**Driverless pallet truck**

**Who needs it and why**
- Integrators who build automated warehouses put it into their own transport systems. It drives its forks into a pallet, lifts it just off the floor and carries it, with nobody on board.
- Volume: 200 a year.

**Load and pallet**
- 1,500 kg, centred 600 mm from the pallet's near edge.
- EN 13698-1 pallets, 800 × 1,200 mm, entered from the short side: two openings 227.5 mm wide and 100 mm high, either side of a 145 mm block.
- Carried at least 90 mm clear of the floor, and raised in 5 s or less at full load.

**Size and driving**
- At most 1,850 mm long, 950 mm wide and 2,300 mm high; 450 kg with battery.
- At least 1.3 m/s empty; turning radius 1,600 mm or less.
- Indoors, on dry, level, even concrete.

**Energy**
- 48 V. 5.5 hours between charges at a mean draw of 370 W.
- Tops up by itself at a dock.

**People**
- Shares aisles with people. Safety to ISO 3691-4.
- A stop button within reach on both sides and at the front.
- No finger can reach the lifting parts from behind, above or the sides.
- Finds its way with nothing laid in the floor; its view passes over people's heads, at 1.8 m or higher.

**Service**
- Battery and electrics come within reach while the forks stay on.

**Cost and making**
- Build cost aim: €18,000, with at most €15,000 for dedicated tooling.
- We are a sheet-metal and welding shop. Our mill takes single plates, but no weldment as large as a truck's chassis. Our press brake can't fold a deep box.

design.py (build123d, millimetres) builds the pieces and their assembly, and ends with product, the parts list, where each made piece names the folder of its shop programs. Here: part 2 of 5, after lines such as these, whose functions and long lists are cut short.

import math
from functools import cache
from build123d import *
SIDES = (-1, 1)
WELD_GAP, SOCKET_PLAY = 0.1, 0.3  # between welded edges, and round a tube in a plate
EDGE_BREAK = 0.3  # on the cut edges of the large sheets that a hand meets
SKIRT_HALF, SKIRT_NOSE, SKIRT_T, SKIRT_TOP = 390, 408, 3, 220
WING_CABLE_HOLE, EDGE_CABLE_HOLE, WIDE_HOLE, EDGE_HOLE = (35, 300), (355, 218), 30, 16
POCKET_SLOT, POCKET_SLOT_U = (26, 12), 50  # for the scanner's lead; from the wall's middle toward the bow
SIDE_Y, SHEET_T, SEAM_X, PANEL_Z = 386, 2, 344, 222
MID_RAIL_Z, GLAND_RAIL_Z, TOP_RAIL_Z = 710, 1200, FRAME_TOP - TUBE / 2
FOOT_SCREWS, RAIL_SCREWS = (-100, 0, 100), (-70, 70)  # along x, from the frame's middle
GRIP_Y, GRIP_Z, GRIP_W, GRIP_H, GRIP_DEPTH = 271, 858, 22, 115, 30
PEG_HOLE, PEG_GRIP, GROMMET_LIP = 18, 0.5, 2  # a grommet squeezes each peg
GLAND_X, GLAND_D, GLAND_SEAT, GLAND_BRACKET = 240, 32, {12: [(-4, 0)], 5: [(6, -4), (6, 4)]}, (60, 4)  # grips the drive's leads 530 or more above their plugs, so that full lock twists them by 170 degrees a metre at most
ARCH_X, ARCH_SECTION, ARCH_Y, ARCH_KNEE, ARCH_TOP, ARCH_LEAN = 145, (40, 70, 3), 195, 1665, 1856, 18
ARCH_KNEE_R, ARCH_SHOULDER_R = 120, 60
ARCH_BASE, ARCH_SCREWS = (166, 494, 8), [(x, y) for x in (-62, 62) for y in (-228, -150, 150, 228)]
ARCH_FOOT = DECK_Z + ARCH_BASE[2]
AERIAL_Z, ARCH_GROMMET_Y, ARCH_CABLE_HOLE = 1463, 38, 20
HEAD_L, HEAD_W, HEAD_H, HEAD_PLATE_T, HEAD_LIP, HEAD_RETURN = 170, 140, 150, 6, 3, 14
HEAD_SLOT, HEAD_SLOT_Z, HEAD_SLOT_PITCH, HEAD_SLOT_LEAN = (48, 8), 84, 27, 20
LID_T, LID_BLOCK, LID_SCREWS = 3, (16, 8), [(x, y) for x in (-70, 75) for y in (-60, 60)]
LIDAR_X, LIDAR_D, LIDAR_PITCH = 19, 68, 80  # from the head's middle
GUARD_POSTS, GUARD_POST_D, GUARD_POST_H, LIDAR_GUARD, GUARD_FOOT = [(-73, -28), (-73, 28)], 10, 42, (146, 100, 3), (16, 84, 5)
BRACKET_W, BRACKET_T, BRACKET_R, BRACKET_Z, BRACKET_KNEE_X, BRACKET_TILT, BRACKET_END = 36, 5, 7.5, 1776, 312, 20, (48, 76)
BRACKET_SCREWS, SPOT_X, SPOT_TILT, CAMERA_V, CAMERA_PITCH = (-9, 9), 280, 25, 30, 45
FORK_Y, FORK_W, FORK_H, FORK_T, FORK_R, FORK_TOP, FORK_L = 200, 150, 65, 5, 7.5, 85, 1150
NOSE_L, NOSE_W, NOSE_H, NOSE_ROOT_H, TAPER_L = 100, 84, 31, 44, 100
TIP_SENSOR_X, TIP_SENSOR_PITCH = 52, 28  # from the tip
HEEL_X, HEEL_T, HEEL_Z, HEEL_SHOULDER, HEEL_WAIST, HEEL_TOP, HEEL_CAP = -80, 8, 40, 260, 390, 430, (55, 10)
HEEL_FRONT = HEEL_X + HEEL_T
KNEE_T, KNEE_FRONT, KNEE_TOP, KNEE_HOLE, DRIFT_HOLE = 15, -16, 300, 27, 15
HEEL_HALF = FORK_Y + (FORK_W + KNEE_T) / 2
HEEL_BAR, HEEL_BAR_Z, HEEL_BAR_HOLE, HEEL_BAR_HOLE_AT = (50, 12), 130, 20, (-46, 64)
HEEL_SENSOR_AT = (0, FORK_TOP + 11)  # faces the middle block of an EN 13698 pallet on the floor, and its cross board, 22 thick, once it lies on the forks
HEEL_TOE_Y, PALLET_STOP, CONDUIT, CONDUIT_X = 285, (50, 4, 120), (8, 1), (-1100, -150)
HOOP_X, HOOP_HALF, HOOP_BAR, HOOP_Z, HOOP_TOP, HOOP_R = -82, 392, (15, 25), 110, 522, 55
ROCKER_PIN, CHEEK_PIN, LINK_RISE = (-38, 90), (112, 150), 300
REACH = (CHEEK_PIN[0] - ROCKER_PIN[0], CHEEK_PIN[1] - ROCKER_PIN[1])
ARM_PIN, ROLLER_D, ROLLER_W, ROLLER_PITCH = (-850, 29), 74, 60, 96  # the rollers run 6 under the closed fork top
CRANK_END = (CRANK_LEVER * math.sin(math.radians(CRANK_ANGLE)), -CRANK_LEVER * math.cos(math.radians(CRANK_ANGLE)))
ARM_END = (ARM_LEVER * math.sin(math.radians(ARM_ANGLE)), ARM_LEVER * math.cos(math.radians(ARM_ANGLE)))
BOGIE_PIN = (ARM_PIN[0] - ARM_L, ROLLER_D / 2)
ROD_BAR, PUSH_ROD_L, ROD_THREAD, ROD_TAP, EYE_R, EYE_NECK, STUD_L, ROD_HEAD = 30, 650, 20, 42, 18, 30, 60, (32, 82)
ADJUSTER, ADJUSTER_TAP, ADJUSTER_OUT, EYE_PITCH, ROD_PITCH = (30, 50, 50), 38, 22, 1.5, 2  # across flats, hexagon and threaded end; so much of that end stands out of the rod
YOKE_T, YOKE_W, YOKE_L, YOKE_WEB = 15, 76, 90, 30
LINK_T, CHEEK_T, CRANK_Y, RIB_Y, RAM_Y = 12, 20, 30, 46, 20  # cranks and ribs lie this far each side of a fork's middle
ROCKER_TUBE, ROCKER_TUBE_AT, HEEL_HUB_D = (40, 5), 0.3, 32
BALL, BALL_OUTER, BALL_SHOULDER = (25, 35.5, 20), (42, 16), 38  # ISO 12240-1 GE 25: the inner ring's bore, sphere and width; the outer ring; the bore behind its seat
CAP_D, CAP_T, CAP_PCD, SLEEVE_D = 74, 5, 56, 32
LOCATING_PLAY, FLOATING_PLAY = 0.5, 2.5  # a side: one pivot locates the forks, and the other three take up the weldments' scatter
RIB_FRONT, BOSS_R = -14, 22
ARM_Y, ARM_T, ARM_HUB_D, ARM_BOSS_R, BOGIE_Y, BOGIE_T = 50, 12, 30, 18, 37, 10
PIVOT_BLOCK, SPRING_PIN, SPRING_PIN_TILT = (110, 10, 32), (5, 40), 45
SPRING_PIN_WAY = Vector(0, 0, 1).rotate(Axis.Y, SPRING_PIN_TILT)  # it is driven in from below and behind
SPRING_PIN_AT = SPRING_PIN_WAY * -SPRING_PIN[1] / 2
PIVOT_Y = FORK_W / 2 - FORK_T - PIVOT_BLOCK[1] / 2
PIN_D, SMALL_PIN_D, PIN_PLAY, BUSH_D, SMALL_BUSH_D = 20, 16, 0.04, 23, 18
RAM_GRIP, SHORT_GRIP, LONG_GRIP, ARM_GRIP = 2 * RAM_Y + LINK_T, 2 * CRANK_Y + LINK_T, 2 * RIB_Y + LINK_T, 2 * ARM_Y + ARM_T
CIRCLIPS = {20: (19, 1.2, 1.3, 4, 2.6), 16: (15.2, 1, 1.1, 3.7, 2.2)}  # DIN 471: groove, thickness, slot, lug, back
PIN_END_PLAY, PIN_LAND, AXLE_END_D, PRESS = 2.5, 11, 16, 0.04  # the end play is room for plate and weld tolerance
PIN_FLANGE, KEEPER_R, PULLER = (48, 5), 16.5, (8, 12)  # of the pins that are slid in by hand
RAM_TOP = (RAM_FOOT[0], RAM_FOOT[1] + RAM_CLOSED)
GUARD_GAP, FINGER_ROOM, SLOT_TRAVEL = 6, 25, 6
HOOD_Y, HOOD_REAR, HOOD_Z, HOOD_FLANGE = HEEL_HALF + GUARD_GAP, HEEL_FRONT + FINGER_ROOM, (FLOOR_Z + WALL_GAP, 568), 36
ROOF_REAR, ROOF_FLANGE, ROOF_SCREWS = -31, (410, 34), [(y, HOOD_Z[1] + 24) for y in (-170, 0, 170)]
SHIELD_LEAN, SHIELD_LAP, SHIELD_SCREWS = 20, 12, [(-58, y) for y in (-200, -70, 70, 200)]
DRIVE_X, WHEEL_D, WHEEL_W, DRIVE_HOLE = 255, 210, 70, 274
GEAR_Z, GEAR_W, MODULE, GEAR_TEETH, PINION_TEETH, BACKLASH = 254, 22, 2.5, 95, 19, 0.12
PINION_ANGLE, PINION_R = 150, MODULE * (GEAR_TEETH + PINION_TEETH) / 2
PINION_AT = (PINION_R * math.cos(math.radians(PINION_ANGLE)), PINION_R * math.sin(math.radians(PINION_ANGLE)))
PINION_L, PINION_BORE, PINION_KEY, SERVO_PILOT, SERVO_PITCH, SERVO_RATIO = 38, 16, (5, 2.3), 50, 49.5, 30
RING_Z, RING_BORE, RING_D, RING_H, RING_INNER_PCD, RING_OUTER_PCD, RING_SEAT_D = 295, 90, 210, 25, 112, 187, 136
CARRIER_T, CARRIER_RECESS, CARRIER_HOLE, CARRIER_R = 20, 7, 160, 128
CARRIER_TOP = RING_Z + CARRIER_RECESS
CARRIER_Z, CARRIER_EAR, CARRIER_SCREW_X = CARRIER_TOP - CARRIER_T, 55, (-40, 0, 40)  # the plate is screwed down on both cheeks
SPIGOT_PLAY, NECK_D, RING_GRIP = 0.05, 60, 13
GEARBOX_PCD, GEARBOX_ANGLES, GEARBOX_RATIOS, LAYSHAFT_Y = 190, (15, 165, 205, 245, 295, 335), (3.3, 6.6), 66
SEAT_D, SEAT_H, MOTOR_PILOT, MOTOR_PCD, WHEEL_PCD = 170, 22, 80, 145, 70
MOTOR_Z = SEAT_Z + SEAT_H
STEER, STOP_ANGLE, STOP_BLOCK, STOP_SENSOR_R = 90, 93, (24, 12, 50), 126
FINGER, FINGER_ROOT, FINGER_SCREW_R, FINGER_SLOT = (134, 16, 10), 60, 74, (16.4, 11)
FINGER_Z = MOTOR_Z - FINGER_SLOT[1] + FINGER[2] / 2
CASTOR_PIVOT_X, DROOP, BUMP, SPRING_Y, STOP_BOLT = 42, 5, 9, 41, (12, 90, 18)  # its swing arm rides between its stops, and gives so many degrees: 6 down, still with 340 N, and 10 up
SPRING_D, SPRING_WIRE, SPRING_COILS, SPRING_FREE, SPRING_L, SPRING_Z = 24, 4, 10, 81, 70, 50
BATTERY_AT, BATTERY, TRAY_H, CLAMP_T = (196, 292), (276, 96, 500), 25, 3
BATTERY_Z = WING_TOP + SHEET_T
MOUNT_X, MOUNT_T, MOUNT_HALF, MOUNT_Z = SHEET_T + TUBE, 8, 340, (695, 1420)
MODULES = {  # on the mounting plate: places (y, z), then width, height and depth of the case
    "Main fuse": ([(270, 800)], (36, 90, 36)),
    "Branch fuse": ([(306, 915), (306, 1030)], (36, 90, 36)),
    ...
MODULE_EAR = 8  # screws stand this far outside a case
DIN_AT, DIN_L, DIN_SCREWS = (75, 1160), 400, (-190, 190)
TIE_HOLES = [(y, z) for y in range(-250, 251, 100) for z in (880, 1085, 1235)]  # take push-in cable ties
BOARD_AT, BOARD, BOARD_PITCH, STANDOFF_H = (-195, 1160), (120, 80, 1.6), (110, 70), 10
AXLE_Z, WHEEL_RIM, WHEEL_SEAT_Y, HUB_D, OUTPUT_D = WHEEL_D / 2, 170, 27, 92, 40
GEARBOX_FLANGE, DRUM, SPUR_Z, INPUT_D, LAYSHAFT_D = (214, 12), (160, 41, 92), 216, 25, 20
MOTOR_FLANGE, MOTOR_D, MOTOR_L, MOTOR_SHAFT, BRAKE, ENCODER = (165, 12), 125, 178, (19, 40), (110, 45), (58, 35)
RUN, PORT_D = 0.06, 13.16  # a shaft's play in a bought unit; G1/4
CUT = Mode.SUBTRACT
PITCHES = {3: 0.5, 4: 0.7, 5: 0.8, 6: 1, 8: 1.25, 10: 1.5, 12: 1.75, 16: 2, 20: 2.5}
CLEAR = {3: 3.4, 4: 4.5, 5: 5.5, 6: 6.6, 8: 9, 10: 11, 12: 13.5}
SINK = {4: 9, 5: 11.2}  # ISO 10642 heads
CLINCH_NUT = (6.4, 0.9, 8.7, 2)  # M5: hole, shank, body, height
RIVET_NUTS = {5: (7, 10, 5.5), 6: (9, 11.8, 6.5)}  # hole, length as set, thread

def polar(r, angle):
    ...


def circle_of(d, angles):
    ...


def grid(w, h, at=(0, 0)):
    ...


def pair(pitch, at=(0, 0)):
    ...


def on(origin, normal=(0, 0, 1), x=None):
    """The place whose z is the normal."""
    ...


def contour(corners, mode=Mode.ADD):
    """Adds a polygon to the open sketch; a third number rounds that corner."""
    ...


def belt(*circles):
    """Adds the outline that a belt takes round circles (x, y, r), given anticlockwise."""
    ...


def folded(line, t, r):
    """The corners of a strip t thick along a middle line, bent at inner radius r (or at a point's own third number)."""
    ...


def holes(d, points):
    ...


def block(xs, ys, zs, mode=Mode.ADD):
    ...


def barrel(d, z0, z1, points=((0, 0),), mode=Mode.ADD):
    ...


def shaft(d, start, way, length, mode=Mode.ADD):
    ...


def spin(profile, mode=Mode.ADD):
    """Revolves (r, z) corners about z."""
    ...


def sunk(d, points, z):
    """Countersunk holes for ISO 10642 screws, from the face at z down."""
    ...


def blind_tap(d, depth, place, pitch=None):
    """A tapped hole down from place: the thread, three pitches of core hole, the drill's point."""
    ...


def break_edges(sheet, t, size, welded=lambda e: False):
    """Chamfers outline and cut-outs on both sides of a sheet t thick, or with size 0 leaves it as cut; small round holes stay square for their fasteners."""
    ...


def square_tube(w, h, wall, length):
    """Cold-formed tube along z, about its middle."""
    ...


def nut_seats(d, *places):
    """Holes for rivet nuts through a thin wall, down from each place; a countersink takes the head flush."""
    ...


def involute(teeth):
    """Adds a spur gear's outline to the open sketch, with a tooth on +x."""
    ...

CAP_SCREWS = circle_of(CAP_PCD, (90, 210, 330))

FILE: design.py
def make_battery_clamp():
    rise = MID_RAIL_Z - BATTERY_Z - BATTERY[2]
    with BuildPart() as clamp:
        with BuildSketch(Plane.YZ):
            contour(folded([(-CLAMP_T / 2, 14), (-CLAMP_T / 2, CLAMP_T / 2 - rise), (-36, CLAMP_T / 2 - rise)], CLAMP_T, CLAMP_T))
        extrude(amount=RAIL_SCREWS[1] + 15, both=True)
        with BuildSketch(Plane.XZ):  # it is pushed down on the battery before it is tightened
            with Locations(*[(x, 0) for x in RAIL_SCREWS]):
                SlotCenterToCenter(4, CLEAR[5], rotation=90)
        extrude(amount=CLAMP_T, mode=CUT)
    return clamp.part


def module_screws(size):
    """Four screws beside a large case, two beside a small one."""
    w, h, _ = size
    return grid(w + 2 * MODULE_EAR, h - 20) if min(w, h) > 60 else pair(w + 2 * MODULE_EAR)


MODULE_SCREWS = [(y + u, z + v) for places, size in MODULES.values() for y, z in places for u, v in module_screws(size)]
MOUNT_SCREWS = [(s * GRIP_Y, z) for s in SIDES for z in (MID_RAIL_Z, TOP_RAIL_Z)]


def make_mounting_plate():
    with BuildPart() as plate:
        with BuildSketch(Plane.YZ):
            with Locations((0, sum(MOUNT_Z) / 2)):
                RectangleRounded(2 * MOUNT_HALF, MOUNT_Z[1] - MOUNT_Z[0], 8)
            holes(CLEAR[6], MOUNT_SCREWS)
            holes(5, MODULE_SCREWS + [(DIN_AT[0] + y, DIN_AT[1]) for y in DIN_SCREWS])
            holes(3, grid(*BOARD_PITCH, BOARD_AT))
            holes(CLEAR[6], TIE_HOLES)
        extrude(amount=MOUNT_T)
    return plate.part


def make_io_board():
    with BuildPart() as board:
        with BuildSketch():
            RectangleRounded(*BOARD[:2], 3)
            holes(3.2, grid(*BOARD_PITCH))
        extrude(amount=BOARD[2])
    return board.part


# ---------------------------------------------------------------- arch and head

ARCH_BAR_Z = ARCH_TOP - ARCH_SECTION[0] / 2
ARCH_SHOULDER_Y = ARCH_Y - (ARCH_BAR_Z - ARCH_KNEE) * math.tan(math.radians(ARCH_LEAN))
ARCH_LINE = [(-ARCH_Y, ARCH_FOOT), (-ARCH_Y, ARCH_KNEE, ARCH_KNEE_R), (-ARCH_SHOULDER_Y, ARCH_BAR_Z, ARCH_SHOULDER_R)]
ARCH_LINE += [(-p[0], *p[1:]) for p in ARCH_LINE[::-1]]
BRACKET_NUTS = [on((ARCH_SECTION[1] / 2, y, ARCH_BAR_Z), (1, 0, 0)) for y in BRACKET_SCREWS]
AERIAL_NUTS = [on((0, s * (ARCH_Y + ARCH_SECTION[0] / 2), AERIAL_Z), (0, s, 0)) for s in SIDES]
HOOP_Y, HOOP_BAR_Z = HOOP_HALF - HOOP_BAR[0] / 2, HOOP_TOP - HOOP_BAR[0] / 2
HOOP_LINE = [(-HOOP_Y, HOOP_Z), (-HOOP_Y, HOOP_BAR_Z, HOOP_R), (HOOP_Y, HOOP_BAR_Z, HOOP_R), (HOOP_Y, HOOP_Z)]


def arch_band(t, out=0):
    """The corners of a band t wide, whose middle lies so far outside the arch's middle line."""
    about = lambda line, width: folded([(*p[:2], *[r - width / 2 for r in p[2:]]) for p in line], width, 0)
    flanks = about(ARCH_LINE, 2 * abs(out))
    return about(flanks[len(ARCH_LINE) :] if out > 0 else flanks[: len(ARCH_LINE)], t)


def arch_strip(side):
    """The rolled strip outside or inside, between the two faces."""
    w, h, wall = ARCH_SECTION
    with BuildSketch(Plane.YZ, mode=Mode.PRIVATE) as edge:
        contour(arch_band(wall, side * (w - wall) / 2))
    extrude(edge.sketch, h / 2 - wall, both=True)


def make_arch_back(edge=EDGE_BREAK):  # the shoulders are too tight for bent tube, so the arch is a box of four plates
    w, _, wall = ARCH_SECTION
    with BuildPart() as face:
        with BuildSketch(Plane.YZ):
            contour(arch_band(w))
        extrude(amount=wall / 2, both=True)
        break_edges(face, wall, edge)
    return face.part


def make_arch_front(edge=EDGE_BREAK):
    w, h, wall = ARCH_SECTION
    with BuildPart() as face:
        with BuildSketch(Plane.YZ.offset(h / 2)):
            contour(arch_band(w))
            holes(ARCH_CABLE_HOLE, [(ARCH_GROMMET_Y, ARCH_BAR_Z)])
        extrude(amount=-wall)
        nut_seats(5, *BRACKET_NUTS)
        break_edges(face, wall, edge)
    return face.part


def make_arch():
    with BuildPart() as strip:
        arch_strip(1)
        shaft(ARCH_CABLE_HOLE, (0, 0, ARCH_BAR_Z), (0, 0, 1), ARCH_SECTION[0], CUT)
        nut_seats(6, *AERIAL_NUTS)
    return strip.part


def make_arch_lining():
    with BuildPart() as strip:
        arch_strip(-1)
    return strip.part


def make_arch_base(edge=EDGE_BREAK):
    with BuildPart() as base:
        with BuildSketch():
            RectangleRounded(*ARCH_BASE[:2], 8)
            holes(CLEAR[8], ARCH_SCREWS)
            holes(WIDE_HOLE + 3, [(0, s * ARCH_Y) for s in SIDES])
            holes(12, [(0, 0)])
        extrude(amount=ARCH_BASE[2])
        break_edges(base, ARCH_BASE[2], edge)
    return base.part


def make_head_plate():
    with BuildPart() as plate:
        with BuildSketch():
            RectangleRounded(HEAD_L + 2 * HEAD_LIP, HEAD_W + 2 * HEAD_LIP, 4)
            holes(ARCH_CABLE_HOLE, [(0, 0)])
        extrude(amount=-HEAD_PLATE_T)
    return plate.part


def make_head_side():
    with BuildPart() as side:
        with BuildSketch(Plane.XZ):
            with Locations((-HEAD_RETURN / 2, 0)):
                Rectangle(HEAD_L - HEAD_RETURN, HEAD_H - LID_T, align=(Align.CENTER, Align.MIN))
            with Locations((0, HEAD_SLOT_Z)):
                with GridLocations(HEAD_SLOT_PITCH, 0, 5, 1):
                    SlotOverall(*HEAD_SLOT, rotation=90 + HEAD_SLOT_LEAN, mode=CUT)
        extrude(amount=SHEET_T / 2, both=True)
    return side.part


def make_head_front():  # its round corners are butt welded to the sides and ground flush, since the brake can't fold a box this deep
    t, y = SHEET_T, (HEAD_W - SHEET_T) / 2
    with BuildPart() as front:
        with BuildSketch():
            contour(folded([(-HEAD_RETURN, -y), (-t / 2, -y), (-t / 2, y), (-HEAD_RETURN, y)], t, t))
        extrude(amount=HEAD_H - LID_T)
        with BuildSketch(Plane.YZ):
            with Locations((0, HEAD_SLOT_Z)):
                with GridLocations(HEAD_SLOT_PITCH, 0, 4, 1):
                    SlotOverall(*HEAD_SLOT, rotation=90)
        extrude(amount=-t, mode=CUT)
    return front.part


def make_lid_block():  # welded into a corner of the head
    with BuildPart() as nut:
        with BuildSketch():
            RectangleRounded(LID_BLOCK[0], LID_BLOCK[0], SHEET_T + 0.5)
            holes(4, [(0, 0)])
        extrude(amount=-LID_BLOCK[1])
    return nut.part


def make_head_lid():  # top and back, screwed down at all four corners so that the lidar stands still
    x, top, half = LID_T / 2 - HEAD_L / 2, HEAD_H - LID_T / 2, HEAD_W / 2
    with BuildPart() as lid:
        with BuildSketch(Plane.XZ):
            contour(folded([(HEAD_L / 2, top), (x, top), (x, 0.5)], LID_T, LID_T))
        extrude(amount=half, both=True)
        fillet(lid.edges().filter_by(Axis.Z).group_by(Axis.X)[-1], 2 * SHEET_T)
        for s in SIDES:  # the back passes between the sides
            block((-HEAD_L, x + 8), (s * (half - SHEET_T - 0.5), s * HEAD_W), (-1, HEAD_H + 1), CUT)
        barrel(LIDAR_D + 2, top - 3, top + 3, [(LIDAR_X, 0)], CUT)
        barrel(CLEAR[4], top - 3, top + 3, grid(LIDAR_PITCH, LIDAR_PITCH, (LIDAR_X, 0)) + LID_SCREWS, CUT)
        barrel(CLEAR[5], top - 3, top + 3, GUARD_POSTS, CUT)
    return lid.part


def make_guard_foot():
    with BuildPart() as foot:
        with BuildSketch():
            with Locations((GUARD_POSTS[0][0], 0)):
                RectangleRounded(*GUARD_FOOT[:2], 3)
            holes(CLEAR[5], GUARD_POSTS)
        extrude(amount=GUARD_FOOT[2])
    return foot.part


def make_guard_post():
    with BuildPart() as post:
        barrel(GUARD_POST_D, 0, GUARD_POST_H)
        blind_tap(5, 12, on((0, 0, GUARD_POST_H)))
        blind_tap(5, 12, on((0, 0, 0), (0, 0, -1)))
    return post.part


def make_lidar_guard():
    with BuildPart() as guard:
        with BuildSketch():
            with Locations((LIDAR_GUARD[0] / 2 - HEAD_L / 2 + 2, 0)):
                RectangleRounded(*LIDAR_GUARD[:2], 8)
            holes(CLEAR[5], GUARD_POSTS)
        extrude(amount=LIDAR_GUARD[2])
    return guard.part


BRACKET_X = ARCH_X + ARCH_SECTION[1] / 2
BRACKET_END_PLANE = Plane((BRACKET_KNEE_X, 0, BRACKET_Z), x_dir=(polar(1, -BRACKET_TILT)[0], 0, polar(1, -BRACKET_TILT)[1]), z_dir=(polar(1, 90 - BRACKET_TILT)[0], 0, polar(1, 90 - BRACKET_TILT)[1]))


def make_lamp_bracket():
    x, (length, wide) = BRACKET_X + BRACKET_T / 2, BRACKET_END
    tip = BRACKET_END_PLANE.from_local_coords((length, 0, 0))
    with BuildPart() as bracket:
        with BuildSketch(Plane.XZ):
            contour(folded([(x, ARCH_TOP - 6), (x, BRACKET_Z), (BRACKET_KNEE_X, BRACKET_Z), (tip.X, tip.Z)], BRACKET_T, BRACKET_R))
        extrude(amount=BRACKET_W / 2, both=True)
        with BuildSketch(BRACKET_END_PLANE):
            with Locations((CAMERA_V, 0)):
                RectangleRounded(2 * (length - CAMERA_V), wide, 4)
        extrude(amount=BRACKET_T / 2, both=True)
        with BuildSketch(BRACKET_END_PLANE):
            with Locations(*[(CAMERA_V, s * CAMERA_PITCH / 2) for s in SIDES]):
                Circle(CLEAR[4] / 2)
        extrude(amount=BRACKET_T, both=True, mode=CUT)
        barrel(CLEAR[6], BRACKET_Z - 5, BRACKET_Z + 5, [(SPOT_X, 0)], CUT)
        for y in BRACKET_SCREWS:
            shaft(CLEAR[5], (BRACKET_X, y, ARCH_BAR_Z), (1, 0, 0), 10, CUT)
    return bracket.part


# ---------------------------------------------------------------- fork frame, welded

TIP_X = HEEL_X - FORK_L
NOSE_X = TIP_X + NOSE_L
NOSE_TAPER = math.atan2((FORK_W - NOSE_W) / 2, NOSE_L)
TIP_SCREWS = [(TIP_X + TIP_SENSOR_X, s * TIP_SENSOR_PITCH / 2) for s in SIDES]


def nose_y(x, inset):
    return NOSE_W / 2 + (x - TIP_X) * math.tan(NOSE_TAPER) - inset / math.cos(NOSE_TAPER)


def make_fork(edge=EDGE_BREAK):
    y, top, low, flat = (FORK_W - FORK_T) / 2, FORK_TOP - FORK_T / 2, FORK_TOP - FORK_H, FORK_W / 2 - FORK_T - FORK_R
    inset = FORK_T + WELD_GAP
    with BuildPart() as fork:
        with BuildSketch(Plane.YZ.offset(NOSE_X)):
            contour(folded([(-y, low), (-y, top), (y, top), (y, low)], FORK_T, FORK_R))
        extrude(amount=HEEL_FRONT - NOSE_X)
        with BuildSketch(Plane.XZ):  # the flanges rise toward the nose
            contour([(NOSE_X, FORK_TOP - NOSE_ROOT_H), (NOSE_X + TAPER_L * 0.7, low, 300), (NOSE_X + 2 * TAPER_L, low), (NOSE_X + 2 * TAPER_L, 0), (NOSE_X, 0)])
            with Locations((ARM_PIN[0], ARM_PIN[1] - FORK_H / 2)):  # lets the reamer and the pin through
                SlotCenterToCenter(FORK_H, PIN_D + 2, rotation=90)
        extrude(amount=FORK_W, both=True, mode=CUT)
        with BuildSketch(Plane.XY.offset(FORK_TOP)):  # the top runs on into the nose
            shoulder, end = NOSE_X - (nose_y(NOSE_X, inset) - flat) / math.tan(NOSE_TAPER), TIP_X + inset
            half = [(NOSE_X, flat), (shoulder, flat), (end, nose_y(end, inset), FORK_R)]
            contour(half + [(p[0], -p[1], *p[2:]) for p in half[::-1]])
        extrude(amount=-FORK_T)
        sunk(5, TIP_SCREWS, FORK_TOP)
        break_edges(fork, FORK_T, edge, welded=lambda e: abs(e.center().X - NOSE_X) < WELD_GAP)
    return fork.part


def make_fork_nose():
    root, end = NOSE_X - 1, TIP_X + FORK_T / 2
    line = [(root, -nose_y(root, FORK_T / 2)), (end, -nose_y(end, FORK_T / 2)), (end, nose_y(end, FORK_T / 2)), (root, nose_y(root, FORK_T / 2))]
    with BuildPart() as nose:
        with BuildSketch(Plane.XY.offset(FORK_TOP)):
            contour(folded(line, FORK_T, FORK_R))
        extrude(amount=-NOSE_H)
        for a, b in ((line[0], line[1]), (line[3], line[2])):  # the cheeks deepen toward the fork
            way = Vector(b) - Vector(a)
            with BuildSketch(Plane((*a, FORK_TOP), x_dir=way, z_dir=way.cross(Vector(0, 0, 1)))):
                contour([(0, -NOSE_H), (0, -NOSE_ROOT_H), (way.length - 10, -NOSE_H)])
            extrude(amount=FORK_T / 2, both=True)
        shaft(12, (TIP_X, 0, FORK_TOP - NOSE_H / 2), (1, 0, 0), 10, CUT)  # the tip sensor looks out here
    return nose.part


def make_pivot_block():  # inside a fork's flange; the spring pin lies aslant, clear of the webs over and under the bore, and can be driven right through from a flat
    half, r, high = PIVOT_BLOCK[0] / 2, PIVOT_BLOCK[2] / 2, 36
    flat = [(SPRING_PIN_AT.X + (SPRING_PIN_AT.Z - z) / math.tan(math.radians(SPRING_PIN_TILT)), z, 3) for z in (7 - r, -r)]
    with BuildPart() as pivot:
        with BuildSketch(Plane.XZ):
            contour([(-half, 10 - r, 3), *flat, (20, -r, 20), (half, 10 - r, 3), (half, r, 3), (-28, r, 6), (-38, high, 3), (-half, high, 3)])
            holes(PIN_D, [(0, 0)])
        extrude(amount=PIVOT_BLOCK[1] / 2, both=True)
        shaft(SPRING_PIN[0], SPRING_PIN_AT - SPRING_PIN_WAY, SPRING_PIN_WAY, half, CUT)
    return pivot.part


CONDUIT_AT = tuple(Vector(FORK_W / 2 - FORK_T - FORK_R, FORK_TOP - FORK_T - FORK_R) + polar(FORK_R - CONDUIT[0] / 2, 45))[:2]


def make_fork_conduit():  # takes the tip sensor's lead along a fork's inner corner
    with BuildPart() as tube:
        with BuildSketch():
            Circle(CONDUIT[0] / 2)
            holes(CONDUIT[0] - 2 * CONDUIT[1], [(0, 0)])
        extrude(amount=CONDUIT_X[1] - CONDUIT_X[0])
    return tube.part


def make_pallet_stop():  # keeps a pallet 6 clear of the guards
    side, wall, length = PALLET_STOP
    with BuildPart() as stop:
        square_tube(side, side, wall, length)
    return stop.part


def make_heel_plate(edge=EDGE_BREAK):  # it stays 50 above the guards' floors, clear of a toe
    wide, inner, outer = HOOP_HALF - HOOP_BAR[0] - WELD_GAP, FORK_Y - FORK_W / 2 - WELD_GAP, FORK_Y + FORK_W / 2 + WELD_GAP
    with BuildPart() as heel:
        with BuildSketch(Plane.YZ):
            right = [(inner, HEEL_Z), (inner, FORK_TOP, FORK_T + FORK_R - 0.5), (outer, FORK_TOP, FORK_T + FORK_R - 0.5), (outer, HEEL_Z), (HEEL_TOE_Y, HEEL_Z, 3), (HEEL_TOE_Y, FORK_TOP, 5), (wide - 25, FORK_TOP, 5), (wide, HOOP_Z), (wide, HEEL_SHOULDER), (wide - 24, HEEL_SHOULDER, 5), (HEEL_HALF, HEEL_WAIST, 10), (HEEL_HALF, HEEL_TOP)]
            contour(right + [(-p[0], *p[1:]) for p in right[::-1]])
            holes(12, [HEEL_SENSOR_AT])
        extrude(amount=HEEL_T)
        break_edges(heel, HEEL_T, edge)
    return heel.part


def make_heel_rib():
    x, z = ROCKER_PIN
    with BuildPart() as rib:
        with BuildSketch(Plane.XZ):
            waist = HEEL_FRONT + 30
            contour([(HEEL_FRONT, z - 10), (x - 14, z - 24, 10), (RIB_FRONT, z - 24, 23), (RIB_FRONT, z + 40, 30), (waist, z + 100, 30), (waist, z + LINK_RISE - 100, 30), (RIB_FRONT, z + LINK_RISE - 40, 30), (RIB_FRONT, HEEL_TOP), (HEEL_FRONT, HEEL_TOP)])
            holes(PIN_D, [(x, z), (x, z + LINK_RISE)])
        extrude(amount=LINK_T / 2, both=True)
    return rib.part


def knee(hole, top, edge=0):
    """Takes the pull of a fork's flange up into the heel plate; the heel pins go in through the outer one, and are driven out through the inner."""
    low, (x, z) = FORK_TOP - FORK_H, ROCKER_PIN
    with BuildPart() as plate:
        with BuildSketch(Plane.XZ):
            contour([(HEEL_FRONT, low), (HEEL_FRONT + 8, low, 5), (KNEE_FRONT, z - 10, 10), *top])
            holes(hole, [(x, z), (x, z + LINK_RISE)])
        extrude(amount=KNEE_T / 2, both=True)
        break_edges(plate, KNEE_T, edge)
    return plate.part


def make_heel_knee():
    return knee(DRIFT_HOLE, [(KNEE_FRONT, HEEL_BAR_Z + 15, 30), (HEEL_FRONT + 10, KNEE_TOP, 5), (HEEL_FRONT, KNEE_TOP)])


def make_heel_side(edge=EDGE_BREAK):  # the outer knee runs up to the cap, and closes the linkage at the side
    return knee(KNEE_HOLE, [(KNEE_FRONT, HEEL_TOP, 5), (HEEL_FRONT, HEEL_TOP)], edge)


def make_heel_bar():  # carries the pull of the ram plates' feet across to the knees, so that the heel plate doesn't bend
    deep, t = HEEL_BAR
    with BuildPart() as bar:
        with BuildSketch():
            with Locations((HEEL_FRONT + deep / 2, 0)):
                Rectangle(deep, 2 * FORK_Y - FORK_W - KNEE_T - 2 * WELD_GAP)
            holes(HEEL_BAR_HOLE, [HEEL_BAR_HOLE_AT])  # for the sensors' leads
        extrude(amount=-t)
    return bar.part


def make_ram_plate():  # reaches into the cabinet and rests on the cylinder
    x, z = RAM_TOP
    with BuildPart() as plate:
        with BuildSketch(Plane.XZ):
            foot = HEEL_FRONT + HEEL_BAR[0] - 8
            contour([(HEEL_FRONT, HEEL_BAR_Z), (foot, HEEL_BAR_Z), (foot, 260, 60), (x - 35, z - 52, 20), (x - 35, z - 24, 10), (x + 23, z - 24, 20), (x + 23, HEEL_TOP, 20), (HEEL_FRONT, HEEL_TOP)])
            holes(PIN_D, [RAM_TOP])
            holes(5, [(x - KEEPER_R, z)])
        extrude(amount=LINK_T / 2, both=True)
    return plate.part


def make_heel_cap(edge=EDGE_BREAK):
    with BuildPart() as cap:
        with BuildSketch():
            with Locations((HEEL_X + HEEL_CAP[0] / 2, 0)):
                RectangleRounded(HEEL_CAP[0], 2 * HEEL_HALF, 2)
            holes(5, SHIELD_SCREWS)
        extrude(amount=HEEL_CAP[1])
        break_edges(cap, HEEL_CAP[1], edge)
    return cap.part


def make_heel_shield(edge=EDGE_BREAK):  # rolled to the links' radius, so that it keeps its gap to the hood's roof through the lift; slots set that gap
    t, r, lean = SHEET_T, math.hypot(*REACH), math.radians(SHIELD_LEAN)
    crest, foot, top = HOOD_Z[1] + t / 2 - REACH[1], HEEL_TOP + HEEL_CAP[1] + t / 2, HOOD_Z[1] + SHIELD_LAP
    apex = ROOF_REAR - GUARD_GAP - REACH[0] + (r - t / 2) / math.cos(lean)
    at = lambda z: (apex - abs(z - crest) * math.tan(lean), z)
    with BuildPart() as guard:
        with BuildSketch(Plane.XZ):
            contour(folded([(HEEL_X + 4, foot), at(foot), (apex, crest, r - t), at(top)], t, t))
        extrude(amount=HEEL_HALF, both=True)
        with BuildSketch(Plane.XY.offset(foot)):
            with Locations(*SHIELD_SCREWS):
                SlotCenterToCenter(SLOT_TRAVEL, CLEAR[5])
        extrude(amount=t, both=True, mode=CUT)
        break_edges(guard, t, edge)
    return guard.part


def make_hoop():
    t, w = HOOP_BAR
    with BuildPart() as hoop:
        with BuildSketch(Plane.YZ):
            contour(folded([p[:2] for p in HOOP_LINE], t, HOOP_R - t / 2))
        extrude(amount=w / 2, both=True)
    return hoop.part


# ---------------------------------------------------------------- lift linkage

TUBE_AT = (REACH[0] * ROCKER_TUBE_AT, REACH[1] * ROCKER_TUBE_AT)
KEEPER_WAY = -Vector(REACH).normalized()
KEEPER_AT = tuple(Vector(REACH) + KEEPER_WAY * KEEPER_R)[:2]


def make_rocker_crank():
    with BuildPart() as crank:
        with BuildSketch(Plane.XZ):
            belt((0, 0, BOSS_R), (*CRANK_END, EYE_R), (*REACH, BOSS_R), (*TUBE_AT, ROCKER_TUBE[0] / 2 + 12))
            holes(BUSH_D, [(0, 0)])
            holes(PIN_D, [CRANK_END, REACH])
            holes(5, [KEEPER_AT])
            holes(ROCKER_TUBE[0] + SOCKET_PLAY, [TUBE_AT])
        extrude(amount=LINK_T / 2, both=True)
    return crank.part

def make_rocker_tube():
    with BuildPart() as tube:
        with BuildSketch():
            Circle(ROCKER_TUBE[0] / 2)
            holes(ROCKER_TUBE[0] - 2 * ROCKER_TUBE[1], [(0, 0)])
        extrude(amount=FORK_Y + CRANK_Y + LINK_T / 2, both=True)
    return tube.part


def make_upper_link():
    with BuildPart() as link:
        with BuildSketch(Plane.XZ):
            belt((0, 0, BOSS_R), (*REACH, BOSS_R))
            holes(BUSH_D, [(0, 0)])
            holes(PIN_D, [REACH])
            holes(5, [KEEPER_AT])
        extrude(amount=LINK_T / 2, both=True)
    return link.part


def make_push_rod():  # pushes with 30 kN at the rated load, and buckles at 150
    with BuildPart() as rod:
        with BuildSketch():
            Rectangle(ROD_BAR, ROD_BAR)
        extrude(amount=-PUSH_ROD_L)
        blind_tap(ROD_THREAD, ROD_TAP, Location(), ROD_PITCH)
    return rod.part


def bush_profile(od, bore, length, edge=0.5):
    """A plain tube about its middle, with broken edges."""
    r, b, z = od / 2, bore / 2, length / 2
    return [(b + edge, -z), (r - edge, -z), (r, edge - z), (r, z - edge), (r - edge, z), (b + edge, z), (b, z - edge), (b, edge - z)]


ROD_HEAD_PROFILE = bush_profile(ROD_HEAD[0], BUSH_D, ROD_HEAD[1])
ARM_HUB_PROFILE = bush_profile(ARM_HUB_D, BUSH_D, 2 * ARM_Y - ARM_T)
HEEL_HUB_PROFILE = bush_profile(HEEL_HUB_D, BUSH_D, 2 * CRANK_Y - LINK_T)
ROD_STUD_PROFILE = [(0, -STUD_L), (ROD_THREAD / 2 - 1.2, -STUD_L), (ROD_THREAD / 2, 1.2 - STUD_L), (ROD_THREAD / 2, 0), (0, 0)]


def bearing_cap_profile():
    """z = 0 on the cheek; the spigot keeps the outer ring on its shoulder."""
    b, spigot, r, deep = BALL_SHOULDER / 2, BALL_OUTER[0] / 2 - 0.15, CAP_D / 2, (CHEEK_T - BALL_OUTER[1]) / 2 - 0.05
    return [(b, -deep), (spigot, -deep), (spigot, 0), (r, 0), (r, CAP_T - 0.5), (r - 0.5, CAP_T), (b, CAP_T)]


def make_bearing_cap():
    with BuildPart() as cap:
        spin(bearing_cap_profile())
        sunk(5, CAP_SCREWS, CAP_T)
    return cap.part


def sleeve_profile(play):
    """z = 0 on the bearing's inner ring, into which it is pressed; its cone leads a pair of cranks or links over it."""
    b, spigot, r, low, end = PIN_D / 2, (BALL[0] + PRESS / 2) / 2, SLEEVE_D / 2, 0.5 - BALL[2] / 2, CRANK_Y - LINK_T / 2 - BALL[2] / 2 - play
    return [(b + 0.5, low), (spigot - 0.5, low), (spigot, low + 1), (spigot, 0), (r, 0), (r, end - 2), (r - 3, end), (b + 0.5, end), (b, end - 0.5), (b, low + 0.5)]


def make_locating_sleeve():
    with BuildPart() as sleeve:
        spin(sleeve_profile(LOCATING_PLAY))
    return sleeve.part


def make_floating_sleeve():
    with BuildPart() as sleeve:
        spin(sleeve_profile(FLOATING_PLAY))
    return sleeve.part


def make_heel_hub():  # joins a pair of cranks or links, and takes their bushes' inner ends
    with BuildPart() as hub:
        spin(HEEL_HUB_PROFILE)
    return hub.part


def make_rod_head():
    with BuildPart() as head:
        spin(ROD_HEAD_PROFILE)
    return head.part


def make_rod_yoke():  # spreads the rod's thrust along the head, so that the head doesn't bend
    slot = (ROD_BAR + SOCKET_PLAY) / 2
    with BuildPart() as yoke:
        with BuildSketch():
            half = [(0, YOKE_W / 2), (10, YOKE_W / 2, 10), (YOKE_L, slot + 8, 3), (YOKE_L, slot), (YOKE_WEB, slot)]
            contour(half + [(p[0], -p[1], *p[2:]) for p in half[::-1]])
        extrude(amount=YOKE_T / 2, both=True)
    return yoke.part


def make_rod_stud():  # M20 x 1.5
    with BuildPart() as stud:
        spin(ROD_STUD_PROFILE)
    return stud.part


def adjuster_profile():
    r, neck, end = ROD_THREAD / 2, -ADJUSTER[1], -ADJUSTER[1] - ADJUSTER[2]
    return [(0, end), (r - 1.5, end), (r, end + 1.5), (r, neck), (0, neck)]


def make_rod_adjuster():  # quenched and tempered; M20 x 1.5 on the eye and M20 x 2 in the rod: a turn, made in place under the raised fork, moves the rod 0.5 and the fork 2.5; four turns each way
    with BuildPart() as adjuster:
        hexagon(ADJUSTER[0], -ADJUSTER[1], 0)
        spin(adjuster_profile())
        blind_tap(ROD_THREAD, ADJUSTER_TAP, Location(), EYE_PITCH)
    return adjuster.part


def make_rod_eye():  # two are welded side by side, one for each bush
    with BuildPart() as eye:
        with BuildSketch(Plane.XZ):
            Circle(EYE_R)
            contour([(0, -14), (0, 14), (-EYE_NECK, 10), (-EYE_NECK, -10)])
            holes(BUSH_D, [(0, 0)])
        extrude(amount=CHEEK_T / 2, both=True)
    return eye.part


def make_arm_plate():
    bogie = (BOGIE_PIN[0] - ARM_PIN[0], BOGIE_PIN[1] - ARM_PIN[1])
    with BuildPart() as arm:
        with BuildSketch(Plane.XZ):
            belt((0, 0, ARM_BOSS_R), (*ARM_END, ROD_HEAD[0] / 2), (*bogie, ARM_BOSS_R))
            holes(BUSH_D, [(0, 0)])
            holes(PIN_D, [ARM_END])
            holes(SMALL_PIN_D, [bogie])
        extrude(amount=ARM_T / 2, both=True)
    return arm.part


def make_arm_hub():
    with BuildPart() as hub:
        spin(ARM_HUB_PROFILE)
    return hub.part


def make_bogie_plate():
    with BuildPart() as plate:
        with BuildSketch(Plane.XZ):
            SlotCenterToCenter(ROLLER_PITCH, 38)
            holes(SMALL_BUSH_D, [(0, 0)])
            holes(AXLE_END_D, pair(ROLLER_PITCH))
        extrude(amount=BOGIE_T / 2, both=True)
    return plate.part


def roller_axle_profile():
    """The middle takes two 6204 bearings; the ends are pressed into the bogie plates."""
    seat, end, shoulder, tip = 10, (AXLE_END_D + PRESS) / 2, BOGIE_Y - BOGIE_T / 2, BOGIE_Y + BOGIE_T / 2
    half = [(seat, shoulder - 0.5), (seat - 0.5, shoulder), (end, shoulder), (end, tip - 1), (end - 0.5, tip), (0, tip)]
    return [(r, -z) for r, z in half[::-1]] + half


def make_roller_axle():
    with BuildPart() as axle:
        spin(roller_axle_profile())
    return axle.part


def pin_profile(d, grip):
    """A headed pin with a DIN 471 groove; z = 0 under the head, where a land is pressed in so that it can't turn."""
    r, (groove, _, slot, *_), z = (d - PIN_PLAY) / 2, CIRCLIPS[d], -grip - PIN_END_PLAY
    head, land, end = d / 2 + 2.5, (d + PRESS) / 2, z - slot - 3.3
    return [(0, end), (r - 1, end), (r, end + 1), (r, z - slot), (groove / 2, z - slot), (groove / 2, z), (r, z), (r, -PIN_LAND - 1), (land, -PIN_LAND), (land, 0), (head, 0), (head, 3.5), (head - 0.5, 4), (0, 4)]


def make_short_pin():
    with BuildPart() as pin:
        spin(pin_profile(PIN_D, SHORT_GRIP))
    return pin.part


def make_long_pin():
    with BuildPart() as pin:
        spin(pin_profile(PIN_D, LONG_GRIP))
    return pin.part


def make_arm_pin():
    with BuildPart() as pin:
        spin(pin_profile(PIN_D, ARM_GRIP))
    return pin.part


def make_bogie_pin():
    with BuildPart() as pin:
        spin(pin_profile(SMALL_PIN_D, ARM_GRIP))
    return pin.part


def flanged_pin_profile(grip):
    r, end, rim, t = (PIN_D - PIN_PLAY) / 2, -grip - PIN_END_PLAY, PIN_FLANGE[0] / 2, PIN_FLANGE[1]
    return [(0, end), (r - 1.5, end), (r, end + 1.5), (r, 0), (rim, 0), (rim, t - 0.5), (rim - 0.5, t), (0, t)]


def flanged_pin(grip):
    """A sliding fit; a screw through the flange keeps it in and still, and a thread takes a puller."""
    with BuildPart() as pin:
        spin(flanged_pin_profile(grip))
        sunk(5, [(KEEPER_R, 0)], PIN_FLANGE[1])
        blind_tap(*PULLER, Pos(0, 0, PIN_FLANGE[1]))
    return pin.part


def make_rocker_pin():
    return flanged_pin(SHORT_GRIP)


def make_ram_pin():
    return flanged_pin(RAM_GRIP)


def pivot_pin_profile():
    r, z = (PIN_D - PIN_PLAY) / 2, FORK_W / 2
    return [(0, -z), (r - 0.5, -z), (r, 0.5 - z), (r, z - 0.5), (r - 0.5, z), (0, z)]


def make_pivot_pin():  # flush with the fork's flanges
    with BuildPart() as pin:
        spin(pivot_pin_profile())
        shaft(SPRING_PIN[0], (-PIN_D, 0, PIVOT_Y), (1, 0, 0), 2 * PIN_D, CUT)
    return pin.part


# ---------------------------------------------------------------- drive and steering

RING_SCREWS = circle_of(RING_OUTER_PCD, range(15, 360, 30))
SERVO_SCREWS = [tuple(Vector(PINION_AT) + Vector(p).rotate(Axis.Z, PINION_ANGLE))[:2] for p in grid(SERVO_PITCH, SERVO_PITCH)]
CLAMP_HOLES = circle_of(RING_D + 26, (45, 115, 225, 315))
CARRIER_SCREWS = [(x, s * FORK_Y) for s in SIDES for x in CARRIER_SCREW_X]
GEAR_SCREWS, SEAT_SCREWS = circle_of(RING_INNER_PCD, range(0, 360, 60)), circle_of(RING_INNER_PCD, range(30, 360, 60))
GEARBOX_SCREWS, MOTOR_SCREWS = circle_of(GEARBOX_PCD, GEARBOX_ANGLES), circle_of(MOTOR_PCD, range(45, 360, 90))


def make_drive_plate():
    with BuildPart() as plate:
        with BuildSketch():
            x, y, r = CARRIER_EAR - 5, FORK_Y + CHEEK_T / 2 - 6, 5
            belt((x, -y, r), (0, 0, CARRIER_R), (x, y, r), (-x, y, r), (*PINION_AT, 45), (-x, -y, r))
            holes(CARRIER_HOLE, [(0, 0)])
            holes(CLEAR[10], CARRIER_SCREWS)
            holes(SERVO_PILOT, [PINION_AT])
            holes(8, RING_SCREWS)
            holes(5, SERVO_SCREWS)
            holes(CLEAR[6], CLAMP_HOLES)  # hold it on the mill
        extrude(amount=-CARRIER_T)
        barrel(RING_D + SPIGOT_PLAY, -CARRIER_RECESS, 0, mode=CUT)  # centres the slewing ring
    return plate.part


def make_suspension_spring():
    with BuildPart() as spring:
        barrel(SPRING_D, 0, SPRING_L)
        barrel(SPRING_D - 2 * SPRING_WIRE, 0, SPRING_L, mode=CUT)
    return spring.part


def make_steering_stop():
    w, t, h = STOP_BLOCK
    with BuildPart() as stop:
        with BuildSketch(Plane.XZ):
            contour([(-w / 2, 0), (w / 2, 0), (w / 2, h, 5), (-w / 2, h, 5)])
            holes(12, [(0, FINGER_Z - CARRIER_TOP)])  # the end sensor, M12 x 1
        extrude(amount=t / 2, both=True)
    return stop.part


def steering_gear_profile():
    b, tip, hub, spigot, seat = NECK_D / 2, MODULE * (GEAR_TEETH + 2) / 2, RING_SEAT_D / 2, (RING_BORE - SPIGOT_PLAY) / 2, RING_Z - GEAR_Z
    return [(b + 1, 0), (tip, 0), (tip, GEAR_W), (hub, GEAR_W), (hub, seat), (spigot, seat), (spigot, seat + 4), (spigot - 1, seat + 5), (b, seat + 5), (b, 1)]


def make_steering_gear():
    with BuildPart() as gear:
        with BuildSketch():
            involute(GEAR_TEETH)
        extrude(amount=GEAR_W)
        spin([(0, GEAR_W), *steering_gear_profile()[3:9], (0, RING_Z - GEAR_Z + 5)])
        spin([(0, 0), (NECK_D / 2 + 1, 0), (NECK_D / 2, 1), (NECK_D / 2, 60), (0, 60)], CUT)
        barrel(CLEAR[8], 0, 60, GEAR_SCREWS, CUT)
        barrel(15, 0, RING_Z - GEAR_Z - RING_GRIP, GEAR_SCREWS, CUT)
        barrel(10, 0, GEAR_W, GEARBOX_SCREWS, CUT)
    return gear.part


def steering_pinion_profile():
    b, tip, w = PINION_BORE / 2, MODULE * (PINION_TEETH + 2) / 2, GEAR_W + 2
    return [(b + 0.5, 0), (tip, 0), (tip, w), (16, w), (16, PINION_L), (b + 0.5, PINION_L), (b, PINION_L - 0.5), (b, 0.5)]


def make_steering_pinion():
    profile = steering_pinion_profile()
    with BuildPart() as pinion:
        with BuildSketch():
            involute(PINION_TEETH)
        extrude(amount=profile[2][1])
        barrel(2 * profile[3][0], 0, PINION_L)
        spin([(0, 0), profile[0], *profile[:4:-1], (0, PINION_L)], CUT)
        block((0, PINION_BORE / 2 + PINION_KEY[1]), (-PINION_KEY[0] / 2, PINION_KEY[0] / 2), (0, PINION_L), CUT)  # DIN 6885 keyway
    return pinion.part


def motor_seat_profile():
    b, spigot, hub, rim, pilot = NECK_D / 2, (RING_BORE - SPIGOT_PLAY) / 2, RING_SEAT_D / 2, SEAT_D / 2, MOTOR_PILOT / 2
    return [(b, -5), (spigot - 1, -5), (spigot, -4), (spigot, 0), (hub, 0), (hub, 4), (rim, 4), (rim, SEAT_H - 0.5), (rim - 0.5, SEAT_H), (pilot + 0.5, SEAT_H), (pilot, SEAT_H - 0.5), (pilot, SEAT_H - 4), (b, SEAT_H - 4)]


def finger_outline(w):
    contour([(FINGER_ROOT, -w / 2), (FINGER[0], -w / 2, 2), (FINGER[0], w / 2, 2), (FINGER_ROOT, w / 2)])
    with Locations((FINGER_ROOT, 0)):
        Circle(w / 2)


def make_motor_seat():
    with BuildPart() as seat:
        spin(motor_seat_profile())
        barrel(CLEAR[8], 0, SEAT_H, SEAT_SCREWS, CUT)
        barrel(15, RING_GRIP, SEAT_H, SEAT_SCREWS, CUT)
        barrel(8, 0, SEAT_H, MOTOR_SCREWS, CUT)
        with BuildSketch(Plane.XY.offset(SEAT_H)):
            finger_outline(FINGER_SLOT[0])
        extrude(amount=-FINGER_SLOT[1], mode=CUT)
        barrel(5, 0, SEAT_H, [(FINGER_SCREW_R, 0)], CUT)
    return seat.part


def make_steering_finger():  # screwed into a slot of the motor seat, whose walls take its force
    _, w, t = FINGER
    with BuildPart() as finger:
        with BuildSketch():
            finger_outline(w)
        extrude(amount=t / 2, both=True)
        sunk(5, [(FINGER_SCREW_R, 0)], t / 2)
    return finger.part


# ---------------------------------------------------------------- standard parts

KEYS = {3: 2.5, 4: 3, 5: 4, 6: 5, 8: 6, 10: 8, 12: 10}
CAP_HEADS = {3: 5.5, 4: 7, 5: 8.5, 6: 10, 8: 13, 10: 16, 12: 18}
BUTTON_HEADS = {3: (5.7, 1.65), 4: (7.6, 2.2), 5: (9.5, 2.75), 6: (10.5, 3.3)}
NUTS = {"ISO10511 M4": (4, 7, 5), "ISO4035 M12x1": (12, 18, 6), "ISO4035 M20x1.5": (20, 30, 10), "ISO4035 M20x2": (20, 30, 10)}
BEARING, BEARING_GRIP = (20, 28.6, 47, 14), 0.012  # 6204: bore, inner ring, outside, width; an N7 seat
WASHER, FRAME_WASHER = (6.4, 12, 1.6), (8.4, 23, 4)  # ISO 7089 M6, DIN 6340 M8
DECK_WASHER, WALL_WASHER = (5.3, 15, 2), (6.4, 17, 3)  # DIN 7349


def hexagon(flats, z0, z1, mode=Mode.ADD):
    with BuildSketch(Plane.XY.offset(z0), mode=Mode.PRIVATE) as section:
        RegularPolygon(flats / 2, 6, major_radius=False)
    extrude(section.sketch, z1 - z0, mode=mode)


def rounded(w, h, r, z0, z1, at=(0, 0), mode=Mode.ADD):
    with BuildSketch(Plane.XY.offset(z0), mode=Mode.PRIVATE) as section:
        with Locations(at):
            RectangleRounded(w, h, r)
    extrude(section.sketch, z1 - z0, mode=mode)


def keyway(width, length, floor, z):
    """A round-ended seat on +x, centred at height z."""
    with BuildSketch(Plane.YZ.offset(floor), mode=Mode.PRIVATE) as seat:
        with Locations((0, z)):
            SlotOverall(length, width, rotation=90)
    extrude(seat.sketch, width, mode=CUT)


@cache
def make_screw(size):
    kind, thread = size.split(" M")
    d, length = map(int, thread.split("x"))
    r, tip = d / 2, 0.5 * PITCHES[d]
    if kind == "ISO4762":
        head, key = [(r, 0), (CAP_HEADS[d] / 2, 0), (CAP_HEADS[d] / 2, 0.9 * d), (CAP_HEADS[d] / 2 - 0.1 * d, d)], KEYS[d]
    elif kind == "ISO7380":
        (wide, high), key = BUTTON_HEADS[d], KEYS[d] - 0.5 - 0.5 * (d > 4)
        head = [(r, 0), (wide / 2, 0), (wide / 2, 0.15 * high), (0.4 * wide, 0.65 * high), (0.27 * wide, high)]
    else:
        head, key = [(r, r - SINK[d] / 2), (SINK[d] / 2, 0)], KEYS[d] - 1
    top = head[-1][1]
    with BuildPart() as screw:
        spin([(0, -length), (r - tip, -length), (r, tip - length), *head, (0, top)])
        hexagon(key, top - 0.4 * d, top, CUT)
    return screw.part


def make_nut(size):
    d, flats, high = NUTS[size]
    with BuildPart() as nut:
        hexagon(flats, 0, high)
        barrel(d, 0, high, mode=CUT)
    return nut.part


def make_ring(bore, outside, high):
    with BuildPart() as ring:
        spin([(bore / 2, 0), (outside / 2, 0), (outside / 2, high), (bore / 2, high)])
    return ring.part


def make_flanged_bush(bore, outside, flange, wall, length):  # sold oversize for an H7 seat, and drawn as pressed in
    with BuildPart() as bush:
        spin([(bore / 2, wall - length), (outside / 2, wall - length), (outside / 2, 0), (flange / 2, 0), (flange / 2, wall), (bore / 2, wall)])
    return bush.part


def make_circlip(d):
    groove, t, _, lug, back = CIRCLIPS[d]
    with BuildPart() as clip:
        with BuildSketch():
            with Locations((0, 0.2 * back)):
                Circle(groove / 2 + 0.8 * back)
            contour([(-6, -5), (6, -5), (6, -d), (-6, -d)])
            Circle(groove / 2 + lug, mode=Mode.INTERSECT)
            holes(groove, [(0, 0)])
            contour([(-1.8, 0), (1.8, 0), (1.8, -d), (-1.8, -d)], CUT)
            holes(1.7, pair(7.6, (0, 0.8 - groove / 2 - lug / 2)))
        extrude(amount=t)
    return clip.part


def make_spring_pin():
    r, length = SPRING_PIN[0] / 2, SPRING_PIN[1]
    with BuildPart() as pin:
        spin([(r - 1, 0), (r - 0.5, 0), (r, -1), (r, 1 - length), (r - 0.5, -length), (r - 1, -length)])
        block((-0.3, 0.3), (-r - 1, 0), (-length, 0), CUT)
    return pin.part


def make_stop_bolt():  # ISO 7379; z = 0 on its shoulder
    d, length, head = STOP_BOLT
    with BuildPart() as bolt:
        spin([(0, -16), (4.2, -16), (5, -15.2), (5, 0), (d / 2, 0), (d / 2, length), (head / 2, length), (head / 2, length + 8), (head / 2 - 1, length + 9), (0, length + 9)])
        hexagon(6, length + 4, length + 9, CUT)
    return bolt.part


def make_key(width, length):
    with BuildPart() as key:
        with BuildSketch():
            SlotOverall(length, width)
        extrude(amount=width)
    return key.part


def make_clinch_stud():
    with BuildPart() as stud:
        spin([(0, 0), (3, 0), (3, 15.4), (2.4, 16), (0, 16)])
    return stud.part


def make_clinch_nut():
    hole, shank, body, high = CLINCH_NUT
    with BuildPart() as nut:
        spin([(2.5, -shank), (hole / 2, -shank), (hole / 2, 0), (body / 2, 0), (body / 2, high), (2.5, high)])
    return nut.part


def make_ball_inner_ring():
    bore, sphere, wide = BALL
    with BuildPart() as ring:
        Sphere(sphere / 2)
        barrel(sphere + 2, -wide / 2, wide / 2, mode=Mode.INTERSECT)
        barrel(bore, -wide, wide, mode=CUT)
    return ring.part


def make_ball_outer_ring():
    d, wide = BALL_OUTER
    with BuildPart() as ring:
        barrel(d, -wide / 2, wide / 2)
        Sphere((BALL[1] + RUN) / 2, mode=CUT)
    return ring.part


def make_rivet_nut(d):  # as set, but without the collar that folds out behind the wall
    hole, length, thread = RIVET_NUTS[d]
    r, neck = hole / 2 - 0.02, 0.4 * hole
    with BuildPart() as nut:
        spin([(neck, 0), (r + 0.52, 0), (r, -0.52), (r, -length), (d / 2, -length), (d / 2, thread - length), (neck, thread - length)])
    return nut.part


def make_tube_plug(bore):  # its ribs are drawn as they lie in the bore
    r = (bore + PRESS) / 2
    with BuildPart() as plug:
        spin([(0, 0), (r, 0), (r, -13), (r - 1, -15), (r - 2.5, -15), (r - 2.5, -2), (0, -2)])
    return plug.part


def make_square_plug():  # its ribs are drawn as they lie in the tube
    side, wall, _ = PALLET_STOP
    with BuildPart() as plug:
        rounded(side - 1, side - 1, 2 * wall, 0, 3)
        rounded(side - 2 * wall + PRESS, side - 2 * wall + PRESS, wall, -15, 0)
        rounded(side - 2 * wall - 5, side - 2 * wall - 5, 2, -15, 0, mode=CUT)
    return plug.part


def make_flange_nut():
    with BuildPart() as nut:
        spin([(0, 0), (7.1, 0), (7.1, 1.1), (4.5, 2.2), (0, 2.2)])
        hexagon(10, 0, 6)
        barrel(6, 0, 6, mode=CUT)
    return nut.part


def make_standoff():
    with BuildPart() as standoff:
        hexagon(5.5, 0, STANDOFF_H)
        barrel(3, -6, 0)
        barrel(3, STANDOFF_H - 6, STANDOFF_H, mode=CUT)
    return standoff.part


def make_grommet(hole, bore, wall):
    r, b = hole / 2, bore / 2
    with BuildPart() as grommet:
        spin([(b, GROMMET_LIP), (r + 2.5, GROMMET_LIP, 1), (r + 2.5, 0), (r, 0), (r, -wall), (r + 1, -wall), (r, -wall - 3), (b, -wall - 3)])
    return grommet.part


def make_slot_grommet():
    length, wide = POCKET_SLOT
    with BuildPart() as grommet:
        for grow, low, high in ((3, 0, 1.5), (0, -SKIRT_T, 0), (2, -SKIRT_T - 1.5, -SKIRT_T)):
            with BuildSketch(Plane.XY.offset(low)):
                SlotOverall(length + grow, wide + grow)
                SlotOverall(length - 3, wide - 3, mode=CUT)
            extrude(amount=high - low)
    return grommet.part


def make_cable_gland():  # M32 x 1.5; z = 0 on the wall, and the cap points along +z
    with BuildPart() as gland:
        barrel(GLAND_D, -13, 0)
        hexagon(41, 0, 8)
        spin([(0, 8), (19, 8), (19, 32, 6), (0, 32)])
        for d, points in GLAND_SEAT.items():
            barrel(d + 0.4, -13, 32, points, CUT)
    return gland.part


def make_gland_nut():
    with BuildPart() as nut:
        hexagon(41, 0, 7)
        barrel(GLAND_D, 0, 7, mode=CUT)
    return nut.part


# ---------------------------------------------------------------- running gear, bought

RING_SPLIT, RING_HEAD_ROOM, WHEEL_SCREWS = 147.5, 8.6, circle_of(WHEEL_PCD, range(90, 450, 72))
SPUR_R = LAYSHAFT_Y / (1 + GEARBOX_RATIOS[0])
MOTOR_KEY_Z, PINION_Z = 2 - MOTOR_SHAFT[1] / 2 - 4, GEAR_Z - 1
SERVO_KEY_Z = PINION_Z + PINION_L / 2 - CARRIER_TOP
SERVO_TIP = PINION_Z + 0.5 - CARRIER_TOP


def make_slewing_outer_ring():
    with BuildPart() as ring:
        spin([(RING_SPLIT / 2 + RUN, 0), (RING_D / 2, 0), (RING_D / 2, RING_H), (RING_SPLIT / 2 + RUN, RING_H), (RING_SPLIT / 2 + RUN, 18), (RING_SPLIT / 2 + 5, RING_H / 2), (RING_SPLIT / 2 + RUN, 7)])
        barrel(CLEAR[8], 0, RING_H, RING_SCREWS, CUT)
        barrel(14, RING_H - RING_HEAD_ROOM, RING_H, RING_SCREWS, CUT)
    return ring.part


def make_slewing_inner_ring():
    with BuildPart() as ring:
        spin([(RING_BORE / 2, 0), (RING_SPLIT / 2, 0), (RING_SPLIT / 2, 7), (RING_SPLIT / 2 + 5 - RUN, RING_H / 2), (RING_SPLIT / 2, 18), (RING_SPLIT / 2, RING_H), (RING_BORE / 2, RING_H)])
        barrel(8, 0, RING_H, GEAR_SCREWS + SEAT_SCREWS, CUT)
    return ring.part


def make_gearbox_case():  # on the steering axis, z as in the truck
    drum, near, far = DRUM
    under = GEAR_Z - GEARBOX_FLANGE[1]
    with BuildPart() as case:
        barrel(GEARBOX_FLANGE[0], under, GEAR_Z)
        barrel(NECK_D - SPIGOT_PLAY, GEAR_Z, RING_Z)
        with BuildSketch(Plane.XY.offset(SPUR_Z)):
            belt((0, 0, 32), (0, LAYSHAFT_Y, 58))
        extrude(amount=under - SPUR_Z)
        barrel(2 * (LAYSHAFT_Y - near) - 2, AXLE_Z, SPUR_Z, [(0, LAYSHAFT_Y)])
        shaft(drum, (0, near, AXLE_Z), (0, 1, 0), far - near)
        with BuildSketch(Plane.XY.offset(SPUR_Z + 5)):
            belt((0, 0, 20), (0, LAYSHAFT_Y, 53))
        extrude(amount=16, mode=CUT)
        shaft(drum - 16, (0, near + 5, AXLE_Z), (0, 1, 0), far - near - 13, CUT)
        shaft(OUTPUT_D + RUN, (0, near, AXLE_Z), (0, 1, 0), far - near - 3, CUT)
        barrel(LAYSHAFT_D + RUN, AXLE_Z + 50, SPUR_Z + 5, [(0, LAYSHAFT_Y)], CUT)
        barrel(INPUT_D + RUN, SPUR_Z + 20, RING_Z, mode=CUT)
        barrel(CLEAR[10], under, GEAR_Z, GEARBOX_SCREWS, CUT)
    return case.part


def make_gearbox_input():
    top = MOTOR_Z - 8
    with BuildPart() as pinion:
        barrel(2 * round(SPUR_R), SPUR_Z + 5.2, SPUR_Z + 20.8)
        barrel(INPUT_D, SPUR_Z + 6, RING_Z + 0.2)
        barrel(36, RING_Z + 0.2, top)
        barrel(MOTOR_SHAFT[0], top - 34, top, mode=CUT)
        block((0, MOTOR_SHAFT[0] / 2 + 2.8), (-3, 3), (top - 34, top), CUT)  # DIN 6885 keyway, 6 wide
    return pinion.part


def make_gearbox_layshaft():
    with BuildPart() as layshaft:
        barrel(2 * round(LAYSHAFT_Y - SPUR_R), SPUR_Z + 5.2, SPUR_Z + 20.8)
        barrel(LAYSHAFT_D, AXLE_Z + 52, SPUR_Z + 6)
    return layshaft.part


def make_gearbox_output():  # z is the axle, from the wheel's middle toward the case
    near = DRUM[1]
    with BuildPart() as output:
        barrel(OUTPUT_D - RUN, WHEEL_SEAT_Y - 10, WHEEL_SEAT_Y)
        barrel(HUB_D, WHEEL_SEAT_Y, near - 1)
        barrel(OUTPUT_D, near - 1, DRUM[2] - 3.2)
        barrel(2 * GEARBOX_RATIOS[1] * LAYSHAFT_D / 2, near + 5.2, LAYSHAFT_Y - LAYSHAFT_D / 2 - 0.5)
        barrel(10, WHEEL_SEAT_Y, near - 1, WHEEL_SCREWS, CUT)
    return output.part


def make_wheel_centre():
    r, w = WHEEL_RIM / 2, WHEEL_W / 2
    with BuildPart() as centre:
        spin([(OUTPUT_D / 2, WHEEL_SEAT_Y), (OUTPUT_D / 2, WHEEL_SEAT_Y - 13), (r - 8, WHEEL_SEAT_Y - 13, 6), (r - 6, -w), (r, -w), (r, w), (r - 7, w), (r - 8, WHEEL_SEAT_Y)])
        barrel(CLEAR[10], 0, w, WHEEL_SCREWS, CUT)
    return centre.part


def make_tyre(bore, outside, width, edge):
    with BuildPart() as tyre:
        spin([(bore / 2, -width / 2), (outside / 2, -width / 2, edge), (outside / 2, width / 2, edge), (bore / 2, width / 2)])
    return tyre.part


def make_load_roller():
    r, w, seat, deep = ROLLER_D / 2, ROLLER_W / 2, (BEARING[2] - BEARING_GRIP) / 2, ROLLER_W / 2 - BEARING[3]
    with BuildPart() as roller:
        spin([(seat, -w), (r, -w, 3), (r, w, 3), (seat, w), (seat, deep), (seat - 3, deep), (seat - 3, -deep), (seat, -deep)])
    return roller.part
